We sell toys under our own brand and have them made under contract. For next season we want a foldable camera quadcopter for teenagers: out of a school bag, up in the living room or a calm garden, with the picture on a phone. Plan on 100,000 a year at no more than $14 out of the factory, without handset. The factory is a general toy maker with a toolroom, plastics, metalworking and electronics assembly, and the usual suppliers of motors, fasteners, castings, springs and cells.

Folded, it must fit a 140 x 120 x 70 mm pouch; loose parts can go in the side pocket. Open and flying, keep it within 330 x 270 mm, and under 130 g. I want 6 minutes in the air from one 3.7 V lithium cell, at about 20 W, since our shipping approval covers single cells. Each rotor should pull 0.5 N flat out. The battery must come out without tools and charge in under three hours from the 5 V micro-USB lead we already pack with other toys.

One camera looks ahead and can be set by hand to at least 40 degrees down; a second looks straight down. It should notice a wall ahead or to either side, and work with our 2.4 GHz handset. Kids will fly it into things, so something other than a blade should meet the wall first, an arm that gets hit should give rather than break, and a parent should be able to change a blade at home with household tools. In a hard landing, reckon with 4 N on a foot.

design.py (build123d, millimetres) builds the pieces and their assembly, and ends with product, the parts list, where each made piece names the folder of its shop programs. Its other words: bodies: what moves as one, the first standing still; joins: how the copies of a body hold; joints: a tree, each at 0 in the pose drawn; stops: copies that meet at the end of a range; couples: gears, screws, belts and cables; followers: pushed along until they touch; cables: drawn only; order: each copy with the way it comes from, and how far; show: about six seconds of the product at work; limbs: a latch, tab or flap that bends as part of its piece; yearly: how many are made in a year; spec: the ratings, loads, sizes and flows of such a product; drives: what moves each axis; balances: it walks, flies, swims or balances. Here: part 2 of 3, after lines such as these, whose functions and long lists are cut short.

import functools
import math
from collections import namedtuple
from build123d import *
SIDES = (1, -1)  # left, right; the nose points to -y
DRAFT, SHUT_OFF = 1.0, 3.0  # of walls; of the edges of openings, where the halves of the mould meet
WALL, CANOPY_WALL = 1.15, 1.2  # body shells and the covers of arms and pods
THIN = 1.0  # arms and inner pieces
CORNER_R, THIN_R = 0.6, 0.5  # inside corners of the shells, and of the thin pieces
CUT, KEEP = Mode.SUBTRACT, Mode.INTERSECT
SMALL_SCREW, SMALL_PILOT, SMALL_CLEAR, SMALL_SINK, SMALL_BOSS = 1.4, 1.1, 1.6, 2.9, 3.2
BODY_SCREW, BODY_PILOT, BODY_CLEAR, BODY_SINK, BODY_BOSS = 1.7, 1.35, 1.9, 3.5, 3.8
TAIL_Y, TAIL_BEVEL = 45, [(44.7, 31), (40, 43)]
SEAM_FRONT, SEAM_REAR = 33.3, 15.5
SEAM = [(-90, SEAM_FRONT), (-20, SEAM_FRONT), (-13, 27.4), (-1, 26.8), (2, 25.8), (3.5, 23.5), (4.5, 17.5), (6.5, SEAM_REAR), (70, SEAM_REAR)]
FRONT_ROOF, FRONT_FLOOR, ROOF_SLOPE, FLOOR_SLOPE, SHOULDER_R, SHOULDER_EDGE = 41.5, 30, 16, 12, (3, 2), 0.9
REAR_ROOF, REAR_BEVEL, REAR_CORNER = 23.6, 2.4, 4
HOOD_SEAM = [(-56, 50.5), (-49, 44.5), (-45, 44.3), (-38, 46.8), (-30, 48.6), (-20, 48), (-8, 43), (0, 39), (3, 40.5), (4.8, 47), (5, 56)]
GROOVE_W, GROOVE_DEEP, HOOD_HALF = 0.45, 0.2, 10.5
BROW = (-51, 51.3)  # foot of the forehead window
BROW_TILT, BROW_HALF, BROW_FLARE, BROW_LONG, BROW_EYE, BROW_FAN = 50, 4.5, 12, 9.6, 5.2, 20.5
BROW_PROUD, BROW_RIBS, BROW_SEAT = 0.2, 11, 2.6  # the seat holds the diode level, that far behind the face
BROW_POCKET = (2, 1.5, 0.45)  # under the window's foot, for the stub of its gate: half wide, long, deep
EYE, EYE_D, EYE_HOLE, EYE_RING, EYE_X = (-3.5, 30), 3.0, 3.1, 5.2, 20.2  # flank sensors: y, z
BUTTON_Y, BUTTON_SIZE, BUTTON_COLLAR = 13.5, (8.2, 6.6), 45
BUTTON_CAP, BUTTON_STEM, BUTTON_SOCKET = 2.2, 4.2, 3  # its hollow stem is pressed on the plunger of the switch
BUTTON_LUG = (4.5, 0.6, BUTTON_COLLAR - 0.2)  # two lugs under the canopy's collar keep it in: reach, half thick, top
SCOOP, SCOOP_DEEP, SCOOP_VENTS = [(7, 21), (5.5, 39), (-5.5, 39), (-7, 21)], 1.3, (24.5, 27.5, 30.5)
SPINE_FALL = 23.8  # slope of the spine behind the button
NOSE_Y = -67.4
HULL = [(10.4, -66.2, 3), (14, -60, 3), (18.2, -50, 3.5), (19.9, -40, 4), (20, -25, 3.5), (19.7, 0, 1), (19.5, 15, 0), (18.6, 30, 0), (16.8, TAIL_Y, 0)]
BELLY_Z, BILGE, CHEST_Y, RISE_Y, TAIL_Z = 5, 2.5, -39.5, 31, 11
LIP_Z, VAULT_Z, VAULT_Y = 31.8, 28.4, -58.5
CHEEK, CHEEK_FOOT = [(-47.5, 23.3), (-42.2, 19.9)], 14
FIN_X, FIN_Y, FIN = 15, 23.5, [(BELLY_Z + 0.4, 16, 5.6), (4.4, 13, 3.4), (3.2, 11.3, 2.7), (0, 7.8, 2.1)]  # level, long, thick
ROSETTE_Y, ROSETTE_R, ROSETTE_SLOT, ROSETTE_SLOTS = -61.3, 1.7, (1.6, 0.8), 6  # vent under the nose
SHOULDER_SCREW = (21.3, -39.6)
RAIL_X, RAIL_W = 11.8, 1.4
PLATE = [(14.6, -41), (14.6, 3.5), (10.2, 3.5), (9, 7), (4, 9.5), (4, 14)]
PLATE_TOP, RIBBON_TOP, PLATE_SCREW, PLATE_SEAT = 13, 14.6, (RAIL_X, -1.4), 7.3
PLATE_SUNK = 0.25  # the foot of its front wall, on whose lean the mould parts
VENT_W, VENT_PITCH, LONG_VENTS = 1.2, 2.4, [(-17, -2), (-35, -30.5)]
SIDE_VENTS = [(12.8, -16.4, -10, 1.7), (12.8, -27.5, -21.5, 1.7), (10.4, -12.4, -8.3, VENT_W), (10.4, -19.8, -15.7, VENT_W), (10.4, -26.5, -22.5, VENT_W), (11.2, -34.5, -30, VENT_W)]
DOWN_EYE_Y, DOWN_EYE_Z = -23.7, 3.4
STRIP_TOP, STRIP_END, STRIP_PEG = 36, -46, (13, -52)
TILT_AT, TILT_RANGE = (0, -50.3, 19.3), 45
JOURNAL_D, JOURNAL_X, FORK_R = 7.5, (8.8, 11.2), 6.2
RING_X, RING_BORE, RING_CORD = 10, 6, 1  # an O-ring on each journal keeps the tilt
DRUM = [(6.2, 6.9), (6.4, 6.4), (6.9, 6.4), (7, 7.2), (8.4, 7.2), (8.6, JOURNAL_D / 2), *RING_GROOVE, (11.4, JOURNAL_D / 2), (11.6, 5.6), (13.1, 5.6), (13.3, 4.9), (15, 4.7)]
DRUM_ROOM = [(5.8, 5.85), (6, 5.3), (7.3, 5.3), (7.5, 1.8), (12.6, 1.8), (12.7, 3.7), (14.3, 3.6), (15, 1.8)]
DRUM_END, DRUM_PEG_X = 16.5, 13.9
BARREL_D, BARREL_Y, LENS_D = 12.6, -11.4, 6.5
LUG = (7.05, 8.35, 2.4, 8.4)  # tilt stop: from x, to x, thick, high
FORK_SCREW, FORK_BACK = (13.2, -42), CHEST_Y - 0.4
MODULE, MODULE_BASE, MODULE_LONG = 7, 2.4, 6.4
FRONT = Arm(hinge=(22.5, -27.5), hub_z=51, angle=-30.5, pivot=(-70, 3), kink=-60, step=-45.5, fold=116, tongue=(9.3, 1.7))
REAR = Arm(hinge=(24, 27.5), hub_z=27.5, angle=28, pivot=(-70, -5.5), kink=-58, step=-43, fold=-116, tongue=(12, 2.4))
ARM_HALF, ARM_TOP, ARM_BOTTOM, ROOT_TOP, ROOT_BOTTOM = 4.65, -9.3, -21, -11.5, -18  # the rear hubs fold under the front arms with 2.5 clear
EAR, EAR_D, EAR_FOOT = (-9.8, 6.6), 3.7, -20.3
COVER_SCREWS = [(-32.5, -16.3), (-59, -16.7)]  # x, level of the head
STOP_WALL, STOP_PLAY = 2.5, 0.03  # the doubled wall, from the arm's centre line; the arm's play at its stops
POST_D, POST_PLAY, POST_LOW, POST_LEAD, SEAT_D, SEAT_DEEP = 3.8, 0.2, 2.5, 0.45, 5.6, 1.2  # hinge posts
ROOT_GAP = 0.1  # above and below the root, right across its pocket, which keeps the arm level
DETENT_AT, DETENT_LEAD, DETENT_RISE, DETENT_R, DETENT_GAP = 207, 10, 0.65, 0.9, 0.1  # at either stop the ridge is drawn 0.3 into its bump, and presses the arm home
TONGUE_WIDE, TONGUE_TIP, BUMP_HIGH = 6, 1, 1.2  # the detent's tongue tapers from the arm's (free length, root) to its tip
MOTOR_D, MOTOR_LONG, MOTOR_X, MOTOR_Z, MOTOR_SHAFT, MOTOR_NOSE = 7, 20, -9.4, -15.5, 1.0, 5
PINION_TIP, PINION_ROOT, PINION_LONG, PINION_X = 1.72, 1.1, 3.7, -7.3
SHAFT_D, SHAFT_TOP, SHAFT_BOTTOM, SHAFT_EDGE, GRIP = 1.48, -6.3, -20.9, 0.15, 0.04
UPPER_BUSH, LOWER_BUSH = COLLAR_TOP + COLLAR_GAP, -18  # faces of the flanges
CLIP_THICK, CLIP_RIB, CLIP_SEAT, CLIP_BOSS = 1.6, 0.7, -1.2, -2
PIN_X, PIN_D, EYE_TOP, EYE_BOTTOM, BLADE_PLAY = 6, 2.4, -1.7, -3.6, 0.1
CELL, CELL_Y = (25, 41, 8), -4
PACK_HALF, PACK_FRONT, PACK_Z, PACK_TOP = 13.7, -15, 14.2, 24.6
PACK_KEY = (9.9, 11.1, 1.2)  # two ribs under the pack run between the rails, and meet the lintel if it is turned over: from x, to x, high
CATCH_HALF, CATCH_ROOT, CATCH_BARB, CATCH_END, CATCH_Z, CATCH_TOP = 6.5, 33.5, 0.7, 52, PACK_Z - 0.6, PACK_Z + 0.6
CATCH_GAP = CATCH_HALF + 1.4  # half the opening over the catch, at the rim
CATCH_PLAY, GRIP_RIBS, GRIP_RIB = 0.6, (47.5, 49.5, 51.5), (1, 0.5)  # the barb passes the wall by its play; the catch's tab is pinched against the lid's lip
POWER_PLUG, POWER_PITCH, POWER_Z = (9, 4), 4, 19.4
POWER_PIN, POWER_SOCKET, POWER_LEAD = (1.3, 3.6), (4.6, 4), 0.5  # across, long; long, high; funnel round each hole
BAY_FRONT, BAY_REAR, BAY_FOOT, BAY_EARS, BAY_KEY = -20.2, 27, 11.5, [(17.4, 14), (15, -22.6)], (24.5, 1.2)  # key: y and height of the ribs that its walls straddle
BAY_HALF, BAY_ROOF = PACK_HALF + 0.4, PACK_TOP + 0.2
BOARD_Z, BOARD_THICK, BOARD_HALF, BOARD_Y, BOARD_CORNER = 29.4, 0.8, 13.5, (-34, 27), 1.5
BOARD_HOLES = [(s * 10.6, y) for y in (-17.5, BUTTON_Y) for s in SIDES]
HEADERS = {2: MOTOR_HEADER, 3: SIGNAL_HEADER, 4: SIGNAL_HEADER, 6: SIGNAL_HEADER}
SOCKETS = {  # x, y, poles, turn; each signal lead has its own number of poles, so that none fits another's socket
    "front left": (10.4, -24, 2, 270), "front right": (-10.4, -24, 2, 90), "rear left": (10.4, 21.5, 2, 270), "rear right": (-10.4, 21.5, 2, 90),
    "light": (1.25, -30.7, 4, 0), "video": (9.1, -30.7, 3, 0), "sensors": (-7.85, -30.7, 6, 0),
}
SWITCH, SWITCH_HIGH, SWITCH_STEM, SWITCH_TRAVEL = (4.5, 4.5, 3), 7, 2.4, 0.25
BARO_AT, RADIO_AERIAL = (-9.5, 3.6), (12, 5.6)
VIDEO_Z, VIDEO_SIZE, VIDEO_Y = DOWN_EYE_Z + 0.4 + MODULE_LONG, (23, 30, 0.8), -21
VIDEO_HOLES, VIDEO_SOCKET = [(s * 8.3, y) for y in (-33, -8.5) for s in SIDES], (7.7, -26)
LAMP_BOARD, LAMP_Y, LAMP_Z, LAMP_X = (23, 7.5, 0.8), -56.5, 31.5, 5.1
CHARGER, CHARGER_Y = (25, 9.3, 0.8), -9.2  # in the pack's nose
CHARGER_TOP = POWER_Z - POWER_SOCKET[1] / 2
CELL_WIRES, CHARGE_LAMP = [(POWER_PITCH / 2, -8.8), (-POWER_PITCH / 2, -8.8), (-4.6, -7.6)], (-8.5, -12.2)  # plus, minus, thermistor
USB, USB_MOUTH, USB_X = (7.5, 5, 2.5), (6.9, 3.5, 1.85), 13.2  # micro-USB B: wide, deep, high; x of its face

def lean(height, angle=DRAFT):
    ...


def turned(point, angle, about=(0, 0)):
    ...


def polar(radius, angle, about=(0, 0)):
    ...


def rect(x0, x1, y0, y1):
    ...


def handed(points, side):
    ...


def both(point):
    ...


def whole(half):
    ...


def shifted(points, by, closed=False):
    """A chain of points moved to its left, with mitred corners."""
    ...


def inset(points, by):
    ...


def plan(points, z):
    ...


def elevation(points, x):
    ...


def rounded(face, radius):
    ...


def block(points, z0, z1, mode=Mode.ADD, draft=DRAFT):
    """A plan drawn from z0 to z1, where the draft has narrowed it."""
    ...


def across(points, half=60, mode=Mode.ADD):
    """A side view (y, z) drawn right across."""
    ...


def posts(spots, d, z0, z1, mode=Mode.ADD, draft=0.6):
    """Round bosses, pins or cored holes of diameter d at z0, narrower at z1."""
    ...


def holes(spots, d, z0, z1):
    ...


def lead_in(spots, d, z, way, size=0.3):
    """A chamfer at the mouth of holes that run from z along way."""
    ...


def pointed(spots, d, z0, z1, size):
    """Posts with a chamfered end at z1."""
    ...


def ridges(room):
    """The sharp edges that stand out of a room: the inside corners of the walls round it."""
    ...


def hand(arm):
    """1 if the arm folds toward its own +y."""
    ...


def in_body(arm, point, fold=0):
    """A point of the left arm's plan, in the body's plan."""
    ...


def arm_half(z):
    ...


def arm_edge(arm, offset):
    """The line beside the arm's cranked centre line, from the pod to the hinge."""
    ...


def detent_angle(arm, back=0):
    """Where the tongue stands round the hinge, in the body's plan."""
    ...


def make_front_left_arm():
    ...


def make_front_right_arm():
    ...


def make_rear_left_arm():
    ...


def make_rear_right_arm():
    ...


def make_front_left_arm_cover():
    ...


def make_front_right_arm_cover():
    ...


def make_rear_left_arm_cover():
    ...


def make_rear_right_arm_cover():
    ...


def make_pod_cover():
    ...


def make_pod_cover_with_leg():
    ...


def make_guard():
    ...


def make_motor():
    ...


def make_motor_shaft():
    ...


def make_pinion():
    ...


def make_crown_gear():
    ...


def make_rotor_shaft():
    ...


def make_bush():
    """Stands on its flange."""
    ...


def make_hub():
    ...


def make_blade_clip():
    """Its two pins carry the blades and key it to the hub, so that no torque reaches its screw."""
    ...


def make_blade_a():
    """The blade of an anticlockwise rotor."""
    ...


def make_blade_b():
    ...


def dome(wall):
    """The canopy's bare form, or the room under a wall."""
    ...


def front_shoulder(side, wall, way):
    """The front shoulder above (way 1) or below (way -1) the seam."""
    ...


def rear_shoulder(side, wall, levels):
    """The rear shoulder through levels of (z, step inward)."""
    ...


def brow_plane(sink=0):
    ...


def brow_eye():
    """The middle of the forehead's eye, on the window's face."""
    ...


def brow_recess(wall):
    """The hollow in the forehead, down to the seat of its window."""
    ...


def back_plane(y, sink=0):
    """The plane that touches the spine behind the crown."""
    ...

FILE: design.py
@functools.cache
def canopy_form(wall):
    with BuildPart() as form:
        add(dome(wall))
        for s in SIDES:
            add(front_shoulder(s, wall, 1))
            add(rear_shoulder(s, wall, [(SEAM_REAR - 7, -lean(7)), (REAR_ROOF - REAR_BEVEL - wall * 0.4, lean(6)), (REAR_ROOF - wall, REAR_BEVEL - wall * 0.6)]))
        brow_recess(wall)
        floor = back_plane(0, SCOOP_DEEP + wall)
        lay = lambda points, up: Face(Wire.make_polygon([(x, y, floor.origin.Z - (y - floor.origin.Y) * lean(1, SPINE_FALL) + up) for x, y in points]))
        loft([rounded(lay(inset(SCOOP, step - wall), up), wall) for step, up in ((0.6, 0), (-1.4, 5))], ruled=True, mode=CUT)
    return form.part


def pocket(arm, side, z):
    """The plan that an arm's root sweeps at its level z; its two edges are the arm's stops."""
    half = (arm_half(z) + STOP_PLAY) * hand(arm)
    opened, folded = ([in_body(arm, p, fold) for p in arm_edge(arm, offset)] for offset, fold in ((-half, 0), (half, arm.fold)))
    near = lambda edge: tuple(b + (a - b) * 0.35 for a, b in zip(*edge[:2]))
    back = polar(abs(half), detent_angle(arm, 20), arm.hinge)
    return handed([near(opened), *opened[1:], back, *folded[:0:-1], near(folded), in_body(arm, (-42, 0), arm.fold / 2)], side)


def tongue(arm, side):
    """Plans of the detent tongue at its tip and root, and the centre of its ridge."""
    angle, crest = detent_angle(arm), arm_half(ROOT_BOTTOM) + DETENT_GAP
    spans = [(crest + DETENT_RISE + 0.15, TONGUE_TIP, 0), (crest + 0.2, arm.tongue[1], 0.15)]
    tip, root = ([turned((arm.hinge[0] + x, arm.hinge[1] + y), angle, arm.hinge) for x, y in rect(face, face + thick, -TONGUE_WIDE / 2 - grow, TONGUE_WIDE / 2 + grow)] for face, thick, grow in spans)
    return handed(tip, side), handed(root, side), handed([polar(crest + DETENT_R, angle, arm.hinge)], side)


def below_seam(mode):
    across([*SEAM, (SEAM[-1][0], -30), (SEAM[0][0], -30)], mode=mode)


def canopy_openings(mode):
    for arm in (FRONT, REAR):
        for s in SIDES:
            block(pocket(arm, s, ROOT_TOP), arm.hub_z + ROOT_TOP + ROOT_GAP, arm.hub_z + ROOT_BOTTOM - 6, mode, -SHUT_OFF)
    block(rect(-PACK_HALF - 0.2, PACK_HALF + 0.2, TAIL_Y - 3, TAIL_Y + 5), PACK_TOP + 0.25, SEAM_REAR - 2, mode, -SHUT_OFF)
    across([(-90, SEAM_FRONT - 1), (STRIP_END + 0.1, SEAM_FRONT - 1), (STRIP_END + 0.05, STRIP_TOP), (-90, STRIP_TOP)], mode=mode)


def canopy_room():
    """The room under the canopy, its corners rounded."""
    with BuildPart() as room:
        add(canopy_form(CANOPY_WALL))
        corners = [e for e in ridges(room.part) if (e @ 0.5).Z > (SEAM_REAR if (e @ 0.5).Y > 0 else FRONT_FLOOR)]
        fillet([e for e in corners if (e @ 0.5).Z < BROW[1] - 3], CORNER_R)
    return room.part


def make_canopy():
    with BuildPart() as groove:
        line = [[Vector(-30, y, z) for y, z in shifted(HOOD_SEAM, s * GROOVE_W / 2)] for s in SIDES]
        band = Face(Wire([Edge.make_spline(line[0]), Edge.make_line(line[0][-1], line[1][-1]), Edge.make_spline(line[1]), Edge.make_line(line[1][0], line[0][0])]))
        extrude(band, amount=60, dir=(1, 0, 0))
        add(dome(GROOVE_DEEP), mode=CUT)
        block(rect(-HOOD_HALF, HOOD_HALF, -70, -30), 30, 70, CUT, draft=0)
    with BuildPart() as shell:
        add(canopy_form(0))
        add(groove.part, mode=CUT)
        with Locations(*[Plane((s * (EYE_X - 2), *EYE), z_dir=(s, 0, 0)) for s in SIDES]):
            Cone(EYE_RING / 2 + 0.3, EYE_RING / 2 - 0.2, 2, align=(Align.CENTER, Align.CENTER, Align.MIN))
        add(canopy_room(), mode=CUT)
        below_seam(CUT)
        canopy_openings(CUT)
    with BuildPart() as inside:
        for arm in (FRONT, REAR):
            top, foot = arm.hub_z + ROOT_TOP + ROOT_GAP, arm.hub_z + ROOT_BOTTOM
            posts(both(arm.hinge), SEAT_D, top + 9, top)
            pointed(both(arm.hinge), POST_D, top, foot + POST_LOW, POST_LEAD)
            for s in SIDES:
                tip, root, ridge = tongue(arm, s)
                loft([plan(tip, foot + 0.2), plan(root, foot + arm.tongue[0]), plan(inset(root, -0.3), foot + 24)], ruled=True)
                posts(ridge, 2 * DETENT_R, foot + 0.2, foot + 24, draft=-0.5)
        posts(both(SHOULDER_SCREW), BODY_BOSS + 0.2, FRONT_ROOF + 5, SEAM_FRONT)
        with BuildSketch(Plane((0, BUTTON_Y, BUTTON_COLLAR))):
            SlotOverall(BUTTON_SIZE[0] + 2.5, BUTTON_SIZE[1] + 2.5, rotation=90)
        extrude(amount=8, taper=-DRAFT)
        add(canopy_form(CANOPY_WALL / 2), mode=KEEP)
    with BuildPart() as canopy:
        add(shell.part)
        add(inside.part)
        for arm, roof in ((FRONT, FRONT_ROOF), (REAR, REAR_ROOF - CANOPY_WALL)):
            holes(both(arm.hinge), BODY_PILOT, arm.hub_z + ROOT_BOTTOM, arm.hub_z + ROOT_TOP + 1.5)
            posts(both(arm.hinge), BODY_PILOT, arm.hub_z + ROOT_TOP + 1.5, roof, CUT, DRAFT)
        holes(both(SHOULDER_SCREW), BODY_PILOT, SEAM_FRONT, FRONT_ROOF - 1)
        with BuildSketch(Plane((0, BUTTON_Y, BUTTON_COLLAR))):
            SlotOverall(BUTTON_SIZE[0] + 0.3, BUTTON_SIZE[1] + 0.3, rotation=90)
        extrude(amount=9, taper=-0.6, mode=CUT)
        with BuildSketch(Plane((0, BUTTON_Y, BUTTON_COLLAR))):  # lead-in for the button
            SlotOverall(BUTTON_SIZE[0] + 1.5, BUTTON_SIZE[1] + 1.5, rotation=90)
        extrude(amount=1.2, taper=30, mode=CUT)
        with BuildSketch(Plane.XY.offset(36)):
            with Locations(*[(0, y) for y in SCOOP_VENTS]):
                SlotOverall(9, 1.2)
        extrude(amount=12, mode=CUT)
        (y, z), (half, long, deep) = BROW, BROW_POCKET
        block(rect(-half, half, y, y + long), z - deep, z + 1, CUT, draft=0)
        eye = brow_plane(THIN).from_local_coords((0, BROW_EYE, 0))
        block(rect(-2.7, 2.7, eye.Y - 2, eye.Y + 3), eye.Z - 6, eye.Z + 4, CUT, draft=0)
        with Locations(*[Plane((s * (EYE_X - 4), *EYE), z_dir=(s, 0, 0)) for s in SIDES]):
            Cylinder(EYE_HOLE / 2, 5, align=(Align.CENTER, Align.CENTER, Align.MIN), mode=CUT)
    return canopy.part


def make_forehead_window():
    """Lies on the forehead's seat, with its edges and the diode's socket level, along y."""
    face, eye, back = brow_plane(-BROW_PROUD), brow_eye(), (0, 1, 0)
    top, slant = BROW_HALF + lean(BROW_LONG, BROW_FLARE) - 0.55, math.sin(math.radians(BROW_TILT))
    with BuildPart() as window:
        with BuildSketch(face):
            with BuildLine():
                Polyline((-top, BROW_LONG - 0.9), (0.2 - BROW_HALF, 0), (BROW_HALF - 0.2, 0), (top, BROW_LONG - 0.9))
                ThreePointArc((top, BROW_LONG - 0.9), (0, BROW_LONG + 0.3), (-top, BROW_LONG - 0.9))
            make_face()
        extrude(amount=(THIN + BROW_PROUD) / slant, dir=back)
        with BuildSketch(face):
            with Locations((0, -BROW_FAN)), PolarLocations(BROW_FAN + BROW_LONG / 2, BROW_RIBS, 80, 20, endpoint=True):
                Rectangle(BROW_LONG + 2, 0.3)
            with Locations((0, BROW_EYE)):
                Circle(EYE_RING / 2)
        extrude(amount=BROW_PROUD / slant, dir=back, mode=CUT)
        with BuildPart(mode=Mode.PRIVATE) as socket:
            along_lens(EYE_RING, eye.Y - 3, eye.Y + BROW_SEAT, spots=[(0, eye.Z)])
            split(bisect_by=brow_plane(THIN / 2), keep=Keep.BOTTOM)
        add(socket.part)
        along_lens(EYE_HOLE, eye.Y - 3, eye.Y + BROW_SEAT, CUT, 0, [(0, eye.Z)])
        along_lens(EYE_D + 0.9, eye.Y + BROW_SEAT, eye.Y + BROW_SEAT + 3, CUT, 0, [(0, eye.Z)])
    return window.part


def make_sensor():
    """A 3 mm infrared diode with cropped legs; its flange ends at z = 0."""
    with BuildPart() as diode:
        posts([(0, 0)], EYE_D, 0, 3.2, draft=0)
        fillet(diode.edges().sort_by(Axis.Z)[-1], 1.4)
        posts([(0, 0)], 3.8, -0.8, 0, draft=0)
        posts(both((1.27, 0)), 0.5, -2, -0.8, draft=0)
    return diode.part


def button_face(sink=0):
    """The button's top, about its own centre line."""
    top = back_plane(BUTTON_Y, sink - 0.3)
    return Plane((0, top.origin.Y - BUTTON_Y, top.origin.Z), z_dir=top.z_dir)


def make_power_button():
    plunger = BOARD_Z + BOARD_THICK + SWITCH_HIGH
    foot, crown = plunger - BUTTON_SOCKET, button_face().origin.Z
    with BuildPart() as button:
        with BuildSketch(Plane.XY.offset(BUTTON_COLLAR)):
            SlotOverall(*BUTTON_SIZE, rotation=90)
        extrude(amount=9, taper=0.6)
        split(bisect_by=button_face(), keep=Keep.BOTTOM)
        chamfer(button.faces().sort_by(Axis.Z)[-1].edges(), 0.3)
        split(bisect_by=button_face(BUTTON_CAP), keep=Keep.TOP)
        posts([(0, 0)], BUTTON_STEM, foot, crown - 1.3, draft=-0.6)
        reach, half, lug = BUTTON_LUG
        block(rect(0.1 - BUTTON_SIZE[1] / 2, BUTTON_SIZE[1] / 2 - 0.1, -half, half), crown - 1.3, lug, draft=0.6)
        block(rect(-reach, reach, 0.05 - half, half - 0.05), lug, lug - 1.2, draft=0.6)
        holes([(0, 0)], SWITCH_STEM - GRIP, foot, plunger)
        lead_in([(0, 0)], SWITCH_STEM - GRIP, foot, 1)
        posts([(0, 0)], SWITCH_STEM - 0.5, plunger, crown - BUTTON_CAP, CUT)
    return button.part


# Lower body

def hull_plan(step, z, level=None):
    """The hull's outline at z, or that of another level laid at z, drawn in by step."""
    drop = SEAM_FRONT - (level or z)
    rows = [(x - drop * lean(1, angle), y) for x, y, angle in HULL]
    flank = [Vector(x, y, z) for x, y in shifted([(0, NOSE_Y), *rows, (0, TAIL_Y)], step)[1:-1]]
    other = [Vector(-p.X, p.Y, z) for p in flank]
    run = [y for _, y, _ in HULL]
    nose = Edge.make_three_point_arc(other[0], (0, NOSE_Y + step, z), flank[0])
    return Face(Wire([nose, Edge.make_spline(flank, parameters=run), Edge.make_line(flank[-1], other[-1]), Edge.make_spline(other, parameters=run)]))


def hull_step(z):
    return (SEAM_FRONT - z) * lean(1)


def chest_y(z):
    return CHEST_Y - (z - BELLY_Z - BILGE) * lean(1)


def keel_line(wall):
    """The underside from the nose to the tail, over the camera's vault."""
    line = [(NOSE_Y - 3, LIP_Z + 0.6), (NOSE_Y + 1.6, LIP_Z), (VAULT_Y, VAULT_Z), (chest_y(VAULT_Z), VAULT_Z), (CHEST_Y, BELLY_Z + BILGE), (CHEST_Y + BILGE, BELLY_Z), (RISE_Y, BELLY_Z), (TAIL_Y + 3, TAIL_Z + 1.2)]
    return shifted(line, wall)


@functools.cache
def hull_form(wall):
    top = SEAM_FRONT + 2 + wall
    with BuildPart() as form:
        chine = BELLY_Z + BILGE + wall * 0.4
        loft([hull_plan(wall + hull_step(chine) + BILGE + 0.4 + wall * 0.4, BELLY_Z - 1), hull_plan(wall + hull_step(chine), chine), hull_plan(wall + hull_step(top), top)], ruled=True)
        for s in SIDES:
            add(front_shoulder(s, wall, -1))
            add(rear_shoulder(s, wall, [(BELLY_Z - 1, lean(8) + BILGE + 1 + wall * 0.4), (chine, lean(8)), (SEAM_REAR + 2 + wall, -lean(2))]))
        keel = keel_line(wall)
        floor = [(keel[-1][0], -5), (keel[0][0], -5)]
        if wall:
            across(keel + floor, mode=CUT)
        else:
            foot = (chest_y(CHEEK_FOOT), CHEEK_FOOT)
            with BuildSketch(Plane.YZ.offset(-40)):
                with BuildLine():
                    ThreePointArc(*CHEEK, foot)
                    Polyline(foot, *keel[4:], *floor, *keel[:2], CHEEK[0])
                make_face()
            extrude(amount=80, mode=CUT)
            add(vault(), mode=CUT)
    return form.part


def vault():
    """The recess between the cheeks, where the camera hangs."""
    with BuildPart() as recess:
        loft([hull_plan(WALL + 0.3 + (z - CHEEK[1][1]) * lean(1), z, CHEEK[1][1]) for z in (CHEEK_FOOT - 2, VAULT_Z)], ruled=True)
        across([(NOSE_Y - 3, 0), (chest_y(0), 0), (chest_y(SEAM_FRONT), SEAM_FRONT), (NOSE_Y - 3, SEAM_FRONT)], mode=KEEP)
        fillet([e for e in ridges(recess.part) if (e @ 0.5).Z > CHEEK_FOOT], CORNER_R)
    return recess.part


def belly_opening(mode=CUT):
    """The room that the belly plate takes, and the ribbon's slot over its front wall."""
    gap = 0.1 + lean(1, SHUT_OFF)
    block(inset(whole(PLATE), -gap), BELLY_Z - 1, PLATE_SEAT, mode, SHUT_OFF)
    block(rect(-PLATE[0][0] - gap, PLATE[0][0] + gap, CHEST_Y - 1, CHEST_Y + 4), BELLY_Z - 1, PLATE_TOP + 0.1, mode, SHUT_OFF)
    block(rect(-6, 6, CHEST_Y - 1, CHEST_Y + 3), PLATE_TOP, RIBBON_TOP, mode, SHUT_OFF)


def hull_openings(mode=CUT):
    for arm in (FRONT, REAR):
        for s in SIDES:
            block(pocket(arm, s, ROOT_BOTTOM), arm.hub_z + ROOT_BOTTOM - ROOT_GAP, arm.hub_z + ROOT_TOP + 2, mode, -SHUT_OFF)
    block(rect(-PACK_HALF - 0.3, PACK_HALF + 0.3, TAIL_Y - 3, TAIL_Y + 5), PACK_Z, SEAM_REAR + 2, mode, -SHUT_OFF)
    block(rect(-CATCH_HALF - 0.5, CATCH_HALF + 0.5, TAIL_Y - 3, TAIL_Y + 5), CATCH_Z - 0.1, PACK_Z, mode, -SHUT_OFF)
    for s in SIDES:
        block(rect(s * (PACK_KEY[0] - 0.3), s * (PACK_KEY[1] + 0.15), TAIL_Y - 3, TAIL_Y + 5), PACK_Z - PACK_KEY[2] - 0.2, PACK_Z, mode, -SHUT_OFF)


def body_screws():
    """Places of the screws that close the body, and the level of their heads."""
    seats = [(both(arm.hinge), arm.hub_z + ROOT_BOTTOM - ROOT_GAP - SEAT_DEEP) for arm in (FRONT, REAR)]
    return [*seats, (both(SHOULDER_SCREW), seats[0][1])]


def bay_screws():
    return [spot for ear in BAY_EARS for spot in both(ear)]


def body_sinks():
    for spots, level in body_screws():
        posts(spots, BODY_SINK + 0.15, level - 4.5, level, CUT, DRAFT)


def journal(mode, half=DRUM_END):
    """The bore for the camera drum, which squeezes the friction rings by 15%."""
    with Locations(Location(TILT_AT, (0, 90, 0))):
        Cylinder(JOURNAL_D / 2 + 0.1, 2 * half, mode=mode)


def tilt_stops():
    """y of the ribs that the drum's lugs meet when level and when tilted down."""
    return TILT_AT[1] + LUG[2] + 0.02, TILT_AT[1] + turned((0, DRUM[3][1]), TILT_RANGE)[0] - 0.02


def make_lower_body():
    _, tilt_y, tilt_z = TILT_AT
    with BuildPart() as room:
        add(hull_form(WALL))
        for s in SIDES:  # battery rails
            block(rect(s * (RAIL_X - RAIL_W / 2), s * (RAIL_X + RAIL_W / 2), PLATE_SCREW[1] + 1, TAIL_Y), BELLY_Z, PACK_Z, CUT)
        corners = [e for e in ridges(room.part) if e.bounding_box().min.Z < (SEAM_REAR if (e @ 0.5).Y > 0 else SEAM_FRONT)]
        mitres = [e for e in corners if abs((e @ 0.5).Y - CHEST_Y) < BILGE and 1 < e.length < 2 * BILGE]  # too short to round
        fillet([e for e in corners if e not in mitres], CORNER_R)
        for arm in (FRONT, REAR):
            seat = arm.hub_z + ROOT_BOTTOM - ROOT_GAP
            posts(both(arm.hinge), SEAT_D + 0.3, seat - 5, seat, CUT, DRAFT)
        posts(both(SHOULDER_SCREW), SEAT_D + 0.4, FRONT_FLOOR - 3, SEAM_FRONT, CUT, DRAFT)
        for s in SIDES:  # seats of the belly plate and the bay
            block(rect(s * (RAIL_X - 2.4), s * 20, PLATE_SCREW[1] - 2.4, PLATE[1][1] + 1.2), BELLY_Z, PLATE_SEAT + 1.1, CUT)
            x, y = BAY_EARS[1]
            block(rect(s * BAY_HALF, s * (BAY_HALF + 1.2), y, BAY_FRONT + 3), BELLY_Z, BAY_FOOT, CUT)
            block(rect(s * x, s * 20, y - 0.9, y + 0.9), BELLY_Z, BAY_FOOT, CUT)
            block(rect(s * RAIL_X, s * (BAY_HALF + 2), BAY_KEY[0] - 0.7, BAY_KEY[0] + 0.7), BELLY_Z, BAY_FOOT + BAY_KEY[1], CUT)
        posts(both(PLATE_SCREW), SMALL_BOSS + 0.3, PLATE_SEAT, PLATE_SEAT + 5.2, CUT, DRAFT)
        posts(bay_screws(), SMALL_BOSS + 0.3, BELLY_Z, BAY_FOOT, CUT, DRAFT)
        posts(both(STRIP_PEG), 3.2, VAULT_Z, SEAM_FRONT, CUT, DRAFT)
    with BuildPart() as hull:
        add(hull_form(0))
        below_seam(KEEP)
        add(room.part, mode=CUT)
        hull_openings()
        belly_opening()
        for s in SIDES:
            for front, top in ((LAMP_Y - 1.75, LAMP_Z + 0.9), (LAMP_Y, LAMP_Z + 4)):  # lip and back that hold the light board
                block(rect(s * (LAMP_X - 1), s * (LAMP_X + 1.4), front, LAMP_Y + 1.6), VAULT_Z + 0.6, top)
            for z, long, thick in FIN:
                with BuildSketch(Plane((s * FIN_X, FIN_Y, z))):
                    RectangleRounded(thick, long, 0.4 * thick)
            loft()
            block(rect(s * (JOURNAL_X[0] - 0.1), s * (JOURNAL_X[1] + 0.1), tilt_y - FORK_R, CHEST_Y), VAULT_Z + 0.3, tilt_z, draft=0.6)
            block(rect(s * JOURNAL_X[1] - s, s * FORK_SCREW[0], FORK_SCREW[1] - 1.2, CHEST_Y), VAULT_Z + 0.3, tilt_z)
            level, down = tilt_stops()
            block(rect(s * LUG[0], s * (JOURNAL_X[0] + 0.3), level, level + 1.2), VAULT_Z + 0.3, tilt_z + DRUM[3][1] - 0.1, draft=0)
            block(rect(s * LUG[0], s * (JOURNAL_X[0] + 0.3), down - 1.2, down), tilt_z + 5.4, VAULT_Z + 0.3, draft=-0.6)
        posts(both(FORK_SCREW), SMALL_BOSS + 0.5, VAULT_Z + 0.3, tilt_z, draft=DRAFT)
        journal(CUT)
        for z, step in ((BELLY_Z + 0.4, 0), (BELLY_Z - 1.4, 1.25)):  # thumb rest between the fins
            with BuildSketch(Plane((0, RISE_Y - 4, z))):
                Ellipse(8 - step, 3.6 - step)
        loft(ruled=True)
        for arm in (FRONT, REAR):
            seat = arm.hub_z + ROOT_BOTTOM - ROOT_GAP
            pointed(both(arm.hinge), POST_D, seat, seat + ROOT_GAP + POST_LOW, 0.3)
        posts(both(STRIP_PEG), 1.6, SEAM_FRONT, SEAM_FRONT + 1.6, draft=0)
        body_sinks()
        for spots, level in body_screws():
            holes(spots, BODY_CLEAR, level, level + 5)
        holes(both(PLATE_SCREW), SMALL_PILOT, PLATE_SEAT, PLATE_SEAT + 3.9)
        holes(bay_screws(), SMALL_PILOT, BAY_FOOT - 3.6, BAY_FOOT)
        holes(both(FORK_SCREW), SMALL_PILOT, tilt_z, tilt_z + 5)
        posts(both(FORK_SCREW), 1.7, VAULT_Z + WALL, tilt_z + 4, CUT, DRAFT)
        holes([(0, 19)], 1.6, BELLY_Z, BELLY_Z + WALL)
        with BuildSketch(Plane((0, ROSETTE_Y, VAULT_Z))):
            with PolarLocations(ROSETTE_R, ROSETTE_SLOTS):
                SlotOverall(*ROSETTE_SLOT)
        extrude(amount=SEAM_FRONT - VAULT_Z, mode=CUT)
        block(rect(-LAMP_BOARD[0] / 2 - 0.05, LAMP_BOARD[0] / 2 + 0.05, LAMP_Y - LAMP_BOARD[2] / 2 - 0.2, LAMP_Y + LAMP_BOARD[2] / 2), LAMP_Z, LAMP_Z + 4, CUT, draft=0)
    return hull.part


def make_light_strip():
    with BuildPart() as strip:
        loft([hull_plan(0.05, SEAM_FRONT), hull_plan(0.3, STRIP_TOP, SEAM_FRONT)], ruled=True)
        loft([hull_plan(1.5, SEAM_FRONT), hull_plan(1.45, STRIP_TOP, SEAM_FRONT)], ruled=True, mode=CUT)
        split(bisect_by=Plane.XZ.offset(-STRIP_END), keep=Keep.TOP)
        for s in SIDES:  # ears
            block(rect(s * (STRIP_PEG[0] - 2), s * (STRIP_PEG[0] + 3.5), STRIP_PEG[1] - 1.9, STRIP_PEG[1] + 1.9), SEAM_FRONT, SEAM_FRONT + 1.2, draft=0)
            block([(s * 15.5, STRIP_PEG[1] - 1.9), (s * 17.6, STRIP_PEG[1] + 1.9), (s * 15, STRIP_PEG[1] + 1.9)], SEAM_FRONT, SEAM_FRONT + 1.2, draft=0)
        holes(both(STRIP_PEG), 1.7, SEAM_FRONT, STRIP_TOP)
    return strip.part


def plate_line():
    """The belly plate's outer face, from the top of its front wall to its tab."""
    return [(chest_y(PLATE_TOP), PLATE_TOP), (CHEST_Y + PLATE_SUNK, BELLY_Z + BILGE - PLATE_SUNK), (CHEST_Y + BILGE, BELLY_Z), (PLATE[-1][1] + 1, BELLY_Z)]


def make_belly_plate():
    _, tilt_y, tilt_z = TILT_AT
    outer = plate_line()
    with BuildPart() as fork:
        with BuildSketch(Plane.YZ.offset(-20)):
            with Locations((tilt_y, tilt_z)):
                Circle(FORK_R)
            Polygon((tilt_y, tilt_z), (tilt_y + 3, tilt_z - 4.5), (CHEST_Y + 0.3, BELLY_Z + 5), (CHEST_Y + 0.3, PLATE_TOP), outer[0], (FORK_BACK, tilt_z), align=None)
        extrude(amount=40)
        block(rect(*JOURNAL_X, tilt_y - 10, CHEST_Y + 2), tilt_z, BELLY_Z, KEEP, draft=0.6)
        block(rect(JOURNAL_X[1] - 0.5, FORK_SCREW[0] + 2, FORK_SCREW[1] - 2.2, FORK_BACK), tilt_z - 1.2, tilt_z, draft=0)
        journal(CUT)
        holes([FORK_SCREW], SMALL_CLEAR, tilt_z - 2, tilt_z)
        mirror(about=Plane.YZ)
    with BuildPart() as plate:
        inner = shifted(outer, THIN)
        across([*outer, *inner[:0:-1], (inner[1][0] - lean(5), PLATE_TOP)], 20)
        block(whole(PLATE), BELLY_Z, PLATE_TOP, KEEP, SHUT_OFF)
        add(fork.part)
        posts([(0, DOWN_EYE_Y)], 12, BELLY_Z, DOWN_EYE_Z, draft=45)
        posts([(0, DOWN_EYE_Y)], LENS_D + 2.2, BELLY_Z + THIN, VIDEO_Z - MODULE_BASE)
        holes([(0, DOWN_EYE_Y)], LENS_D + 0.1, DOWN_EYE_Z, VIDEO_Z)
        posts(VIDEO_HOLES, SMALL_BOSS, BELLY_Z + THIN, VIDEO_Z)
        holes(VIDEO_HOLES, SMALL_PILOT, BELLY_Z + THIN + 0.3, VIDEO_Z)
        posts(both(PLATE_SCREW), SMALL_SINK + 2, BELLY_Z + THIN, PLATE_SEAT, draft=0)
        holes(both(PLATE_SCREW), SMALL_SINK, BELLY_Z, PLATE_SEAT - THIN)
        holes(both(PLATE_SCREW), SMALL_CLEAR, BELLY_Z, PLATE_SEAT)
        with BuildSketch(Plane.XY.offset(BELLY_Z)):
            for y0, y1 in LONG_VENTS:
                with Locations((0, (y0 + y1) / 2)), GridLocations(VENT_PITCH, 0, 6, 1):
                    SlotOverall(y1 - y0, VENT_W, rotation=90)
            for x, y0, y1, wide in SIDE_VENTS:
                with Locations(*both((x, (y0 + y1) / 2))):
                    Rectangle(wide, y1 - y0)
        extrude(amount=THIN, mode=CUT)
        with BuildSketch(Plane.XY.offset(BELLY_Z)):
            with Locations((0, PLATE[-1][1] - 2.4)), GridLocations(0, 1.7, 1, 3):
                Rectangle(7, 0.9)
        extrude(amount=-0.5)
    return plate.part


# Cameras

def drum_form(hollow=False):
    with BuildPart() as form:
        with BuildSketch():
            with BuildLine():
                rim = DRUM_ROOM if hollow else DRUM
                end = (rim[-1][0] if hollow else DRUM_END, 0)
                Polyline(end, (0, 0), (0, rim[0][1]), *rim)
                if hollow:
                    Line(rim[-1], end)
                else:
                    SagittaArc(rim[-1], end, 0.55)
            make_face()
            mirror(about=Plane.YZ)
        revolve(axis=Axis.X)
    return form.part


def along_lens(d, y0, y1, mode=Mode.ADD, draft=DRAFT, spots=((0, 0),)):
    """A round feature of the camera, along y."""
    with Locations(*[Plane((x, y0, z), z_dir=(0, y1 - y0, 0)) for x, z in spots]):
        if draft:
            Cone(d / 2, d / 2 - lean(y1 - y0, draft), abs(y1 - y0), align=(Align.CENTER, Align.CENTER, Align.MIN), mode=mode)
        else:
            Cylinder(d / 2, abs(y1 - y0), align=(Align.CENTER, Align.CENTER, Align.MIN), mode=mode)


def make_camera_front():
    seat = BARREL_Y + 1.4 + MODULE_LONG
    with BuildPart() as room:
        add(drum_form(hollow=True))
        along_lens(BARREL_D - 2.2, 0, BARREL_Y + 2.4)
        for k in range(4):  # ribs that seat the module
            rib = [turned(p, 90 * k) for p in rect(LENS_D / 2 + 0.12, 7, -0.5, 0.5)]
            loft([Face(Wire.make_polygon([(x, y, z) for x, z in inset(rib, step)])) for y, step in ((BARREL_Y, -0.08), (seat - MODULE_BASE, 0))], ruled=True, mode=CUT)
        along_lens(4, -6, 0, CUT, spots=both((DRUM_PEG_X, 0)))
    with BuildPart() as front:
        add(drum_form())
        along_lens(BARREL_D + 0.2, 0, BARREL_Y)
        add(room.part, mode=CUT)
        split(bisect_by=Plane.XZ, keep=Keep.TOP)
        along_lens(LENS_D + 2.6, BARREL_Y, BARREL_Y + 0.5, CUT, draft=30)
        along_lens(LENS_D + 1.2, BARREL_Y, BARREL_Y + 1.1, CUT, draft=20)
        along_lens(LENS_D + 0.1, BARREL_Y, BARREL_Y + 3, CUT, draft=0)
        along_lens(1.6, 0, -2.4, CUT, draft=0, spots=both((DRUM_PEG_X, 0)))
    return front.part


def make_camera_back():
    with BuildPart() as room:
        add(drum_form(hollow=True))
        along_lens(4, 6, 0, CUT, spots=both((DRUM_PEG_X, 0)))
    with BuildPart() as back:
        add(drum_form())
        for s in SIDES:
            ring = DRUM[3][1]
            lug = [(0, ring - 1), (0, ring), (lean(LUG[3] - ring, TILT_RANGE), LUG[3]), (LUG[2], LUG[3]), (LUG[2], ring - 1)]
            extrude(elevation(lug, s * LUG[0]), amount=LUG[1] - LUG[0], dir=(s, 0, 0))
        add(room.part, mode=CUT)
        split(bisect_by=Plane.XZ, keep=Keep.BOTTOM)
        along_lens(1.5, 0, -2, draft=0, spots=both((DRUM_PEG_X, 0)))
        block(rect(-4, 4, 2, 9), -4, -2.6, CUT, draft=0)  # ribbon slot
    return back.part


def make_friction_ring():
    with BuildPart() as ring:
        Torus((RING_BORE + RING_CORD) / 2, RING_CORD / 2)
    return ring.part


def make_camera_module():
    """Looks along +z from its back at z = 0."""
    with BuildPart() as module:
        Box(MODULE, MODULE, MODULE_BASE, align=(Align.CENTER, Align.CENTER, Align.MIN))
        posts([(0, 0)], LENS_D, MODULE_BASE, MODULE_LONG, draft=0)
        lead_in([(0, 0)], 3.6, MODULE_LONG, -1, 0.5)
        with Locations((0, 0, MODULE_LONG - 3.2)):
            Sphere(3.1)
    return module.part


def make_video_board():
    wide, long, thick = VIDEO_SIZE
    with BuildPart() as board:
        with BuildSketch(Plane((0, VIDEO_Y, 0))):
            RectangleRounded(wide, long, 1)
        extrude(amount=thick)
        for x0, x1, y0, y1, high in [(-4.2, 3.8, -24, -16, 0.9), (-5, 0, -13, -8, 0.9), (1.5, 4.7, -12, -9.5, 0.8), (-9.8, -5.8, -24, -19, 1.5), (-5, 5, -35.5, -32, 1.2)]:
            block(rect(x0, x1, y0, y1), thick, thick + high, draft=0)  # processor, radio, crystal, flash, ribbon socket
        with Locations((*VIDEO_SOCKET, thick)):
            add(make_socket(3))
        holes(VIDEO_HOLES, SMALL_CLEAR, 0, thick)
    return board.part


# Battery and bay

def pack_plan(step=0):
    return inset(rect(-PACK_HALF, PACK_HALF, PACK_FRONT, TAIL_Y), step)

def pack_openings(mode, level):
    """The gap round the catch, from a level up, and the notches for the two sockets."""
    rim = PACK_TOP - THIN
    block(rect(-CATCH_GAP, CATCH_GAP, CATCH_ROOT - 0.4, CATCH_END + 1.5), rim, level, mode, SHUT_OFF)
    block(rect(0.05 - POWER_PLUG[0] / 2, POWER_PLUG[0] / 2 - 0.05, PACK_FRONT - 1, PACK_FRONT + 2), CHARGER_TOP, rim, mode, -SHUT_OFF)
    block(rect(PACK_HALF - 2, PACK_HALF + 1, CHARGER_Y - USB[0] / 2 - 0.08, CHARGER_Y + USB[0] / 2 + 0.08), CHARGER_TOP, rim, mode, -SHUT_OFF)


def grip_ribs(z, way):
    long, high = GRIP_RIB
    for y in GRIP_RIBS:
        block(rect(-CATCH_HALF, CATCH_HALF, y - long / 2, y + long / 2), z, z + way * high, draft=15)


def make_battery_case():
    rim, floor, barb_y = PACK_TOP - THIN, PACK_Z + THIN, TAIL_Y - hull_step(PACK_Z) - WALL - CATCH_PLAY
    inner, outer, high = PACK_KEY
    with BuildPart() as case:
        block(pack_plan(), rim, PACK_Z, draft=0.6)
        block(pack_plan(THIN), rim, floor, CUT, draft=0.6)
        pack_openings(CUT, PACK_Z)
        across([(CATCH_ROOT - 3, CATCH_TOP), (CATCH_ROOT - 3, PACK_Z), (CATCH_ROOT - 1.5, CATCH_Z), (barb_y - 2.4, CATCH_Z), (barb_y - 0.4, CATCH_Z - CATCH_BARB), (barb_y, CATCH_Z - CATCH_BARB),
                (barb_y, CATCH_Z), (CATCH_END, CATCH_Z), (CATCH_END, CATCH_TOP)], CATCH_HALF)
        grip_ribs(CATCH_Z, -1)
        for s in SIDES:
            key = [(inner, PACK_FRONT + 0.2), (outer - 0.4, PACK_FRONT + 0.2), (outer, PACK_FRONT + 3), (outer, TAIL_Y - 0.2), (inner, TAIL_Y - 0.2)]
            block(handed(key, s), PACK_Z, PACK_Z - high)
            block(rect(s * 5.8, s * 6.8, PACK_FRONT + 0.8, CHARGER_Y + CHARGER[1] / 2), floor, CHARGER_TOP - CHARGER[2])  # carries the charge board
    return case.part


def make_battery_lid():
    rim = PACK_TOP - THIN
    with BuildPart() as lid:
        block(pack_plan(), rim, PACK_TOP, draft=0)
        chamfer(lid.edges().group_by(Axis.Z)[-1].sort_by(Axis.Y)[:-1], 0.4)
        block(rect(-CATCH_HALF - 0.9, CATCH_HALF + 0.9, TAIL_Y, CATCH_END), rim, PACK_TOP, draft=0)  # the lip
        grip_ribs(PACK_TOP, 1)
        ends = [(z, CATCH_GAP - 0.1 - lean(rim - z, SHUT_OFF), lean(rim - z, 0.6)) for z in (rim, CATCH_TOP + 1.6)]
        loft([plan(rect(-half, half, TAIL_Y - 1.2 + step, TAIL_Y - step), z) for z, half, step in ends], ruled=True)  # closes the gap over the catch
        block(rect(-POWER_PLUG[0] / 2 + 0.1, POWER_PLUG[0] / 2 - 0.1, PACK_FRONT, PACK_FRONT + THIN), rim, CHARGER_TOP + POWER_SOCKET[1], draft=0)
        block(rect(PACK_HALF - THIN, PACK_HALF, CHARGER_Y - USB[0] / 2 - 0.05, CHARGER_Y + USB[0] / 2 + 0.05), rim, CHARGER_TOP + USB[2], draft=0.6)
        block(rect(POWER_PLUG[0] / 2, PACK_HALF - THIN - 0.02, CHARGER_Y + USB[0] / 2 + 0.1, CELL_Y - 0.1), rim, CHARGER_TOP, draft=0.6)  # holds the charge board down, and shields the cell from the USB socket
        for s in SIDES:  # tongues that locate it for welding
            block(rect(s * 6, s * 10, PACK_FRONT + THIN + 0.05, PACK_FRONT + 2 * THIN + 0.05), rim, rim - 1.5, draft=0)
            block(rect(s * (PACK_HALF - 2 * THIN - 0.05), s * (PACK_HALF - THIN - 0.05), CELL_Y + CELL[1] + 0.5, TAIL_Y - THIN - 0.05), rim, rim - 1.5, draft=0)
        holes([(CHARGE_LAMP[0], CHARGE_LAMP[1] + 0.8)], 1.2, rim, PACK_TOP)
    return lid.part


def make_cell():
    with BuildPart() as cell:
        Box(*CELL, align=(Align.CENTER, Align.MIN, Align.MIN))
        fillet(cell.edges().filter_by(Axis.Y), 2)
    return cell.part


def make_battery_socket():
    """Its mouth lies at y = 0."""
    (d, long), poles = POWER_PIN, both((POWER_PITCH / 2, 0))
    with BuildPart() as socket:
        Box(POWER_PLUG[0] - 0.2, *POWER_SOCKET, align=(Align.CENTER, Align.MIN, Align.CENTER))
        along_lens(d + 0.05, 0, long + 0.4, CUT, draft=0, spots=poles)
        along_lens(d + 0.05 + 2 * POWER_LEAD, 0, POWER_LEAD + 0.1, CUT, draft=45, spots=poles)
    return socket.part


def make_usb_socket():
    """Its mouth lies at x = 0, its underside at z = 0."""
    (wide, deep, high), (w, d, h) = USB, USB_MOUTH
    middle, half = high / 2, w / 2
    with BuildPart() as socket:
        Box(deep, wide, high, align=(Align.MAX, Align.CENTER, Align.MIN))
        extrude(elevation(whole([(half - 0.75, middle - h / 2), (half, middle - 0.2), (half, middle + h / 2)]), 0), amount=d, dir=(-1, 0, 0), mode=CUT)
        block(rect(-d, -0.8, -2.5, 2.5), middle, middle + 0.6, draft=0)  # the tongue with the contacts
    return socket.part


def make_battery_plug():
    """Hangs under the flight board; its face lies at y = 0, its pins at z = 0."""
    with BuildPart() as plug:
        block(rect(-POWER_PLUG[0] / 2, POWER_PLUG[0] / 2, -POWER_PLUG[1], 0), -2.5, BOARD_Z - POWER_Z, draft=0)
        along_lens(POWER_PIN[0], 0, POWER_PIN[1] - 0.5, draft=0, spots=both((POWER_PITCH / 2, 0)))
        along_lens(POWER_PIN[0], POWER_PIN[1] - 0.5, POWER_PIN[1], draft=30, spots=both((POWER_PITCH / 2, 0)))
    return plug.part


def bay_mouth():
    """The bay's rear face; it leans, as the mould parts on it."""
    return Plane((0, BAY_REAR, BAY_FOOT), z_dir=(0, 1, lean(1, SHUT_OFF)))


def bay_room(mode):
    """The tunnel for the battery, the gap under its end wall for the video board, the cooling gaps in its sides and the notches for its keys."""
    block(rect(-BAY_HALF - 2, BAY_HALF + 2, BAY_KEY[0] - 0.65, BAY_KEY[0] + 0.65), BAY_FOOT, BAY_FOOT + BAY_KEY[1], mode)
    block(rect(-BAY_HALF - 2, BAY_HALF + 2, BAY_FRONT + 3, BAY_EARS[0][1] - 5), BAY_FOOT, POWER_Z + 1, mode, SHUT_OFF)
    with BuildPart(mode=Mode.PRIVATE) as tunnel:
        block(rect(-BAY_HALF, BAY_HALF, BAY_FRONT + THIN - 0.2, BAY_REAR + 2), BAY_FOOT, BAY_ROOF, draft=0.6)
        fillet([e for e in tunnel.edges() if e.center().Z > BAY_FOOT + 1 and e.center().Y < BAY_REAR], THIN_R)
        split(bisect_by=bay_mouth(), keep=Keep.BOTTOM)
    add(tunnel.part, mode=mode)
    block(rect(-BAY_HALF + 1, BAY_HALF - 1, BAY_FRONT - 1, BAY_FRONT + 2), BAY_FOOT, POWER_Z - 3.5, mode, SHUT_OFF)


def make_battery_bay():
    roof, half = BAY_ROOF, BAY_HALF
    with BuildPart() as bay:
        block(rect(-half - THIN, half + THIN, BAY_FRONT - 0.2, BAY_REAR + 1), BAY_FOOT, roof + THIN, draft=0.6)
        fillet(bay.edges().group_by(Axis.Z)[-1].filter_by(Axis.Y), THIN_R + THIN)
        split(bisect_by=bay_mouth(), keep=Keep.BOTTOM)
        for s in SIDES:
            (x0, y0), (x1, y1) = BAY_EARS
            block(rect(s * half, s * (x0 + 2), y0 - 2.5, y0 + 2.5), BAY_FOOT, BAY_FOOT + THIN, draft=0)
            block(rect(s * (half - 1), s * (x1 + 1.9), y1 - 2, BAY_FRONT + 2.5), BAY_FOOT, BAY_FOOT + THIN, draft=0)
        bay_room(CUT)
        posts(BOARD_HOLES, SMALL_BOSS + 0.1, roof + THIN, BOARD_Z)
        holes(BOARD_HOLES, SMALL_PILOT, roof + THIN - 0.1, BOARD_Z)
        holes(bay_screws(), SMALL_CLEAR, BAY_FOOT, BAY_FOOT + THIN)
        block(rect(-POWER_PLUG[0] / 2 - 0.2, POWER_PLUG[0] / 2 + 0.2, PACK_FRONT - POWER_PLUG[1] - 0.05, PACK_FRONT + POWER_PIN[1] + 0.3), roof - THIN_R, roof + THIN, CUT, draft=0)
        with BuildSketch(Plane((0, 7.5, roof))):
            RectangleRounded(17.4, 33, 2)
        extrude(amount=THIN, mode=CUT)
    return bay.part


# Boards and their fittings

def make_flight_board():
    with BuildPart() as board:
        with BuildSketch(Plane((0, sum(BOARD_Y) / 2, 0))):
            RectangleRounded(2 * BOARD_HALF, BOARD_Y[1] - BOARD_Y[0], BOARD_CORNER)
        extrude(amount=BOARD_THICK)
        holes(BOARD_HOLES, SMALL_CLEAR, 0, BOARD_THICK)
    return board.part


def make_light_board():
    with BuildPart() as board:
        Box(*LAMP_BOARD, align=(Align.CENTER, Align.CENTER, Align.MIN))
    return board.part


def make_charge_board():
    with BuildPart() as board:
        with Locations((0, CHARGER_Y, 0)):
            Box(*CHARGER, align=(Align.CENTER, Align.CENTER, Align.MIN))
    return board.part


def socket_wide(poles):
    return (poles - 1) * HEADERS[poles].pitch + HEADERS[poles].ends


def make_socket(poles):
    """A keyed header."""
    with BuildPart() as socket:
        Box(socket_wide(poles), HEADERS[poles].deep, HEADERS[poles].high, align=(Align.CENTER, Align.CENTER, Align.MIN))
        add(make_plug(poles, -0.01), mode=CUT)
    return socket.part


def make_plug(poles, grow=0):
    half, deep = socket_wide(poles) / 2 - 0.5 + grow, HEADERS[poles].deep / 2 - 0.5 + grow
    with BuildPart() as plug:
        block([(-half, -deep), (half, -deep), (half, deep - 0.6), (half - 0.6, deep), (0.6 - half, deep), (-half, deep - 0.6)], 1, HEADERS[poles].plug, draft=0)
    return plug.part


def make_switch():
    lid = SWITCH[2] - 0.3
    with BuildPart() as switch:
        Box(*SWITCH, align=(Align.CENTER, Align.CENTER, Align.MIN))
        holes([(0, 0)], SWITCH_STEM + 0.1, lid, SWITCH[2])
        holes([(0, 0)], SWITCH_STEM + 0.9, lid - 1 - SWITCH_TRAVEL, lid)
    return switch.part


def make_switch_plunger():
    lid = SWITCH[2] - 0.3
    with BuildPart() as plunger:
        posts([(0, 0)], SWITCH_STEM, lid, SWITCH_HIGH, draft=0)
        posts([(0, 0)], SWITCH_STEM + 0.8, lid - 1, lid, draft=0)
    return plunger.part


def make_foam_pad():
    with BuildPart() as pad:
        Box(5.5, 5.5, 3.5, align=(Align.CENTER, Align.CENTER, Align.MIN))
        Box(2.8, 2.8, 1.1, align=(Align.CENTER, Align.CENTER, Align.MIN), mode=CUT)
    return pad.part


def make_screw(d, length):
    """A pan-head tapping screw."""
    with BuildPart() as screw:
        posts([(0, 0)], 1.9 * d, 0, 0.8 * d, draft=0)
        fillet(screw.edges().sort_by(Axis.Z)[-1], 0.35 * d)
        posts([(0, 0)], d, 0, 0.8 * d - length, draft=0)
        posts([(0, 0)], d, 0.8 * d - length, -length, draft=26)
        with BuildSketch(Plane.XY.offset(0.8 * d)):
            Rectangle(1.1 * d, 0.25 * d)
            Rectangle(0.25 * d, 1.1 * d)
        extrude(amount=-0.4 * d, mode=CUT)
    return screw.part


# Places

CORNERS = {"front left": (FRONT, 1), "front right": (FRONT, -1), "rear left": (REAR, 1), "rear right": (REAR, -1)}
HUB_ANGLES = {"front left": 56, "front right": 114, "rear left": 122, "rear right": 60}
BLADE_SWING = {"front left": (0, 3), "front right": (0, 6), "rear left": (0, -3), "rear right": (1, 3)}
CLOCKWISE = ("front left", "rear right")
FLIP = Rot(180, 0, 0)


def arm_place(corner):
    arm, side = CORNERS[corner]
    x, y = in_body(arm, (0, 0))
    return Location((side * x, y, arm.hub_z), (0, 0, 90 - side * (90 - arm.angle)))


def hub_place(corner):
    return Location(arm_place(corner).position, (0, 0, HUB_ANGLES[corner]))


def blade_places(corner):
    return [hub_place(corner) * Rot(0, 0, 180 * k) * Pos(PIN_X, 0, 0) * Rot(0, 0, swing) for k, swing in enumerate(BLADE_SWING[corner])]


def motor_place(corner):
    return arm_place(corner) * Pos(MOTOR_X, 0, MOTOR_Z) * Rot(0, 90, 0)


def socket_place(name):
    x, y, _, turn = SOCKETS[name]
    return Location((x, y, BOARD_Z + BOARD_THICK), (0, 0, turn))


def sensor_places():
    flanks = [Location(Plane((s * (EYE_X - 2.95), *EYE), x_dir=(0, 1, 0), z_dir=(s, 0, 0))) for s in SIDES]
    return [Pos(brow_eye()) * Pos(0, BROW_SEAT, 0) * Rot(90, 0, 0), *flanks]


def video_place():
    return Pos(*VIDEO_SOCKET, VIDEO_Z + VIDEO_SIZE[2])


if __name__ == "__main__":
    small, long_screw, body_screw = make_screw(SMALL_SCREW, 4), make_screw(SMALL_SCREW, 6), make_screw(BODY_SCREW, 8)
    leg_cover, pod_cover, guard, hub, clip = make_pod_cover_with_leg(), make_pod_cover(), make_guard(), make_hub(), make_blade_clip()
    motor, motor_shaft, pinion, crown, shaft, bush = make_motor(), make_motor_shaft(), make_pinion(), make_crown_gear(), make_rotor_shaft(), make_bush()
    blade_a, blade_b, sensor, module, friction_ring = make_blade_a(), make_blade_b(), make_sensor(), make_camera_module(), make_friction_ring()
    sockets, plugs = {n: make_socket(n) for n in HEADERS}, {n: make_plug(n) for n in HEADERS}
    board_top = BOARD_Z + BOARD_THICK
    assembly = Compound(children=[
        Location() * make_lower_body(),  # Lower body-1
        Location() * make_canopy(),  # Canopy-1
        Location() * make_belly_plate(),  # Belly plate-1
        Location() * make_light_strip(),  # Light strip-1
        Location() * make_forehead_window(),  # Forehead window-1
        *[place * sensor for place in sensor_places()],  # Infrared sensor
        Pos(0, BUTTON_Y, 0) * make_power_button(),  # Power button-1
        Pos(*TILT_AT) * make_camera_front(),  # Camera front-1
        Pos(*TILT_AT) * make_camera_back(),  # Camera back-1
        *[Pos(*TILT_AT) * Pos(s * RING_X, 0, 0) * Rot(0, 90, 0) * friction_ring for s in SIDES],  # Friction ring
        Pos(*TILT_AT) * Pos(0, BARREL_Y + 1.4 + MODULE_LONG, 0) * Rot(90, 0, 0) * module,  # Camera module-1
        Pos(0, DOWN_EYE_Y, VIDEO_Z) * FLIP * module,  # Camera module-2
        Pos(0, 0, VIDEO_Z) * make_video_board(),  # Video board-1
        Location() * make_battery_bay(),  # Battery bay-1
        Location() * make_battery_case(),  # Battery case-1
        Location() * make_battery_lid(),  # Battery lid-1
        Pos(0, CELL_Y, PACK_Z + THIN) * make_cell(),  # Cell-1
        Pos(0, PACK_FRONT, POWER_Z) * make_battery_socket(),  # Battery socket-1
        Pos(0, 0, CHARGER_TOP - CHARGER[2]) * make_charge_board(),  # Charge board-1
        Pos(USB_X, CHARGER_Y, CHARGER_TOP) * make_usb_socket(),  # USB socket-1
        Pos(0, PACK_FRONT, POWER_Z) * make_battery_plug(),  # Battery plug-1
        Pos(0, 0, BOARD_Z) * make_flight_board(),  # Flight board-1
        Pos(0, LAMP_Y + LAMP_BOARD[2] / 2, LAMP_Z + LAMP_BOARD[1] / 2) * Rot(90, 0, 0) * make_light_board(),  # Light board-1
        Pos(0, BUTTON_Y, board_top) * make_switch(),  # Switch-1
        Pos(0, BUTTON_Y, board_top) * make_switch_plunger(),  # Switch plunger-1
        Pos(*BARO_AT, board_top) * make_foam_pad(),  # Barometer pad-1
        *[socket_place(name) * sockets[2] for name, row in SOCKETS.items() if row[2] == 2],  # Two-pole socket
        *[socket_place(name) * plugs[2] for name, row in SOCKETS.items() if row[2] == 2],  # Two-pole plug
        socket_place("video") * sockets[3],  # Three-pole socket-1
        *[place * plugs[3] for place in (socket_place("video"), video_place())],  # Three-pole plug
        socket_place("light") * sockets[4],  # Four-pole socket-1
        socket_place("light") * plugs[4],  # Four-pole plug-1
        socket_place("sensors") * sockets[6],  # Six-pole socket-1
        socket_place("sensors") * plugs[6],  # Six-pole plug-1
        arm_place("front left") * make_front_left_arm(),  # Front left arm-1
        arm_place("front right") * make_front_right_arm(),  # Front right arm-1
        arm_place("rear left") * make_rear_left_arm(),  # Rear left arm-1
        arm_place("rear right") * make_rear_right_arm(),  # Rear right arm-1
        arm_place("front left") * make_front_left_arm_cover(),  # Front left arm cover-1
        arm_place("front right") * make_front_right_arm_cover(),  # Front right arm cover-1
        arm_place("rear left") * make_rear_left_arm_cover(),  # Rear left arm cover-1
        arm_place("rear right") * make_rear_right_arm_cover(),  # Rear right arm cover-1
        *[arm_place(c) * leg_cover for c in CORNERS if "front" in c],  # Pod cover with leg
        *[arm_place(c) * pod_cover for c in CORNERS if "rear" in c],  # Pod cover
        *[arm_place(c) * guard for c in CORNERS],  # Guard
        *[motor_place(c) * motor for c in CORNERS],  # Motor
        *[motor_place(c) * motor_shaft for c in CORNERS],  # Motor shaft
        *[motor_place(c) * Pos(0, 0, PINION_X - MOTOR_X) * Rot(0, 0, 180) * pinion for c in CORNERS],  # Pinion
        *[arm_place(c) * crown for c in CORNERS],  # Crown gear
        *[arm_place(c) * shaft for c in CORNERS],  # Rotor shaft
        *[arm_place(c) * place * bush for place in (Pos(0, 0, UPPER_BUSH), Pos(0, 0, LOWER_BUSH) * FLIP) for c in CORNERS],  # Bush
        *[hub_place(c) * hub for c in CORNERS],  # Hub
        *[hub_place(c) * clip for c in CORNERS],  # Blade clip
        *[place * blade_a for c in CORNERS if c not in CLOCKWISE for place in blade_places(c)],  # Blade A
        *[place * blade_b for c in CLOCKWISE for place in blade_places(c)],  # Blade B
        *[hub_place(c) * Pos(0, 0, CLIP_SEAT) * small for c in CORNERS],  # Hub screw
        *[arm_place(c) * Pos(x, 0, z) * FLIP * small for c in CORNERS for x, z in COVER_SCREWS],  # Arm screw
        *[arm_place(c) * Pos(EAR[0], s * EAR[1], EAR_FOOT) * FLIP * long_screw for c in CORNERS for s in SIDES],  # Pod screw
        *[Pos(x, y, z) * FLIP * body_screw for spots, z in body_screws() for x, y in spots],  # Body screw
        *[Pos(x, y, z) * FLIP * small for spot, z in ((PLATE_SCREW, PLATE_SEAT - THIN), (FORK_SCREW, TILT_AT[2] - 1.2)) for x, y in both(spot)],  # Belly screw
        *[Pos(x, y, BAY_FOOT + THIN) * small for x, y in bay_screws()],  # Bay screw
        *[Pos(x, y, z) * small for spots, z in ((BOARD_HOLES, board_top), (VIDEO_HOLES, VIDEO_Z + VIDEO_SIZE[2])) for x, y in spots],  # Board screw
    ])

BLACK, ORANGE = "#2c2c2e plastic", "#ff7a30 plastic"


def moulded(name, material="ABS", finish=BLACK):
    return {name: {"folder": name.lower().replace(" ", "_"), "material": material, "finish": finish}}


def tapping(*names, size="1.4x4"):
    return {name: {"bought": f"TAPPING {size}", "finish": "blackened steel"} for name in names}


# Two motors are of the clockwise and two of the anticlockwise kind, listed here as one
MOTOR_UNIT = "coreless brushed DC motor 720, 7 x 20, 3.7 V 5 W, 0.38 ohm, 60000 rpm, knurled shaft 1 x 5, with leads"
SWITCH_UNIT = "tactile switch 4.5 x 4.5 x 7, 1.6 N, 12 V 50 mA"
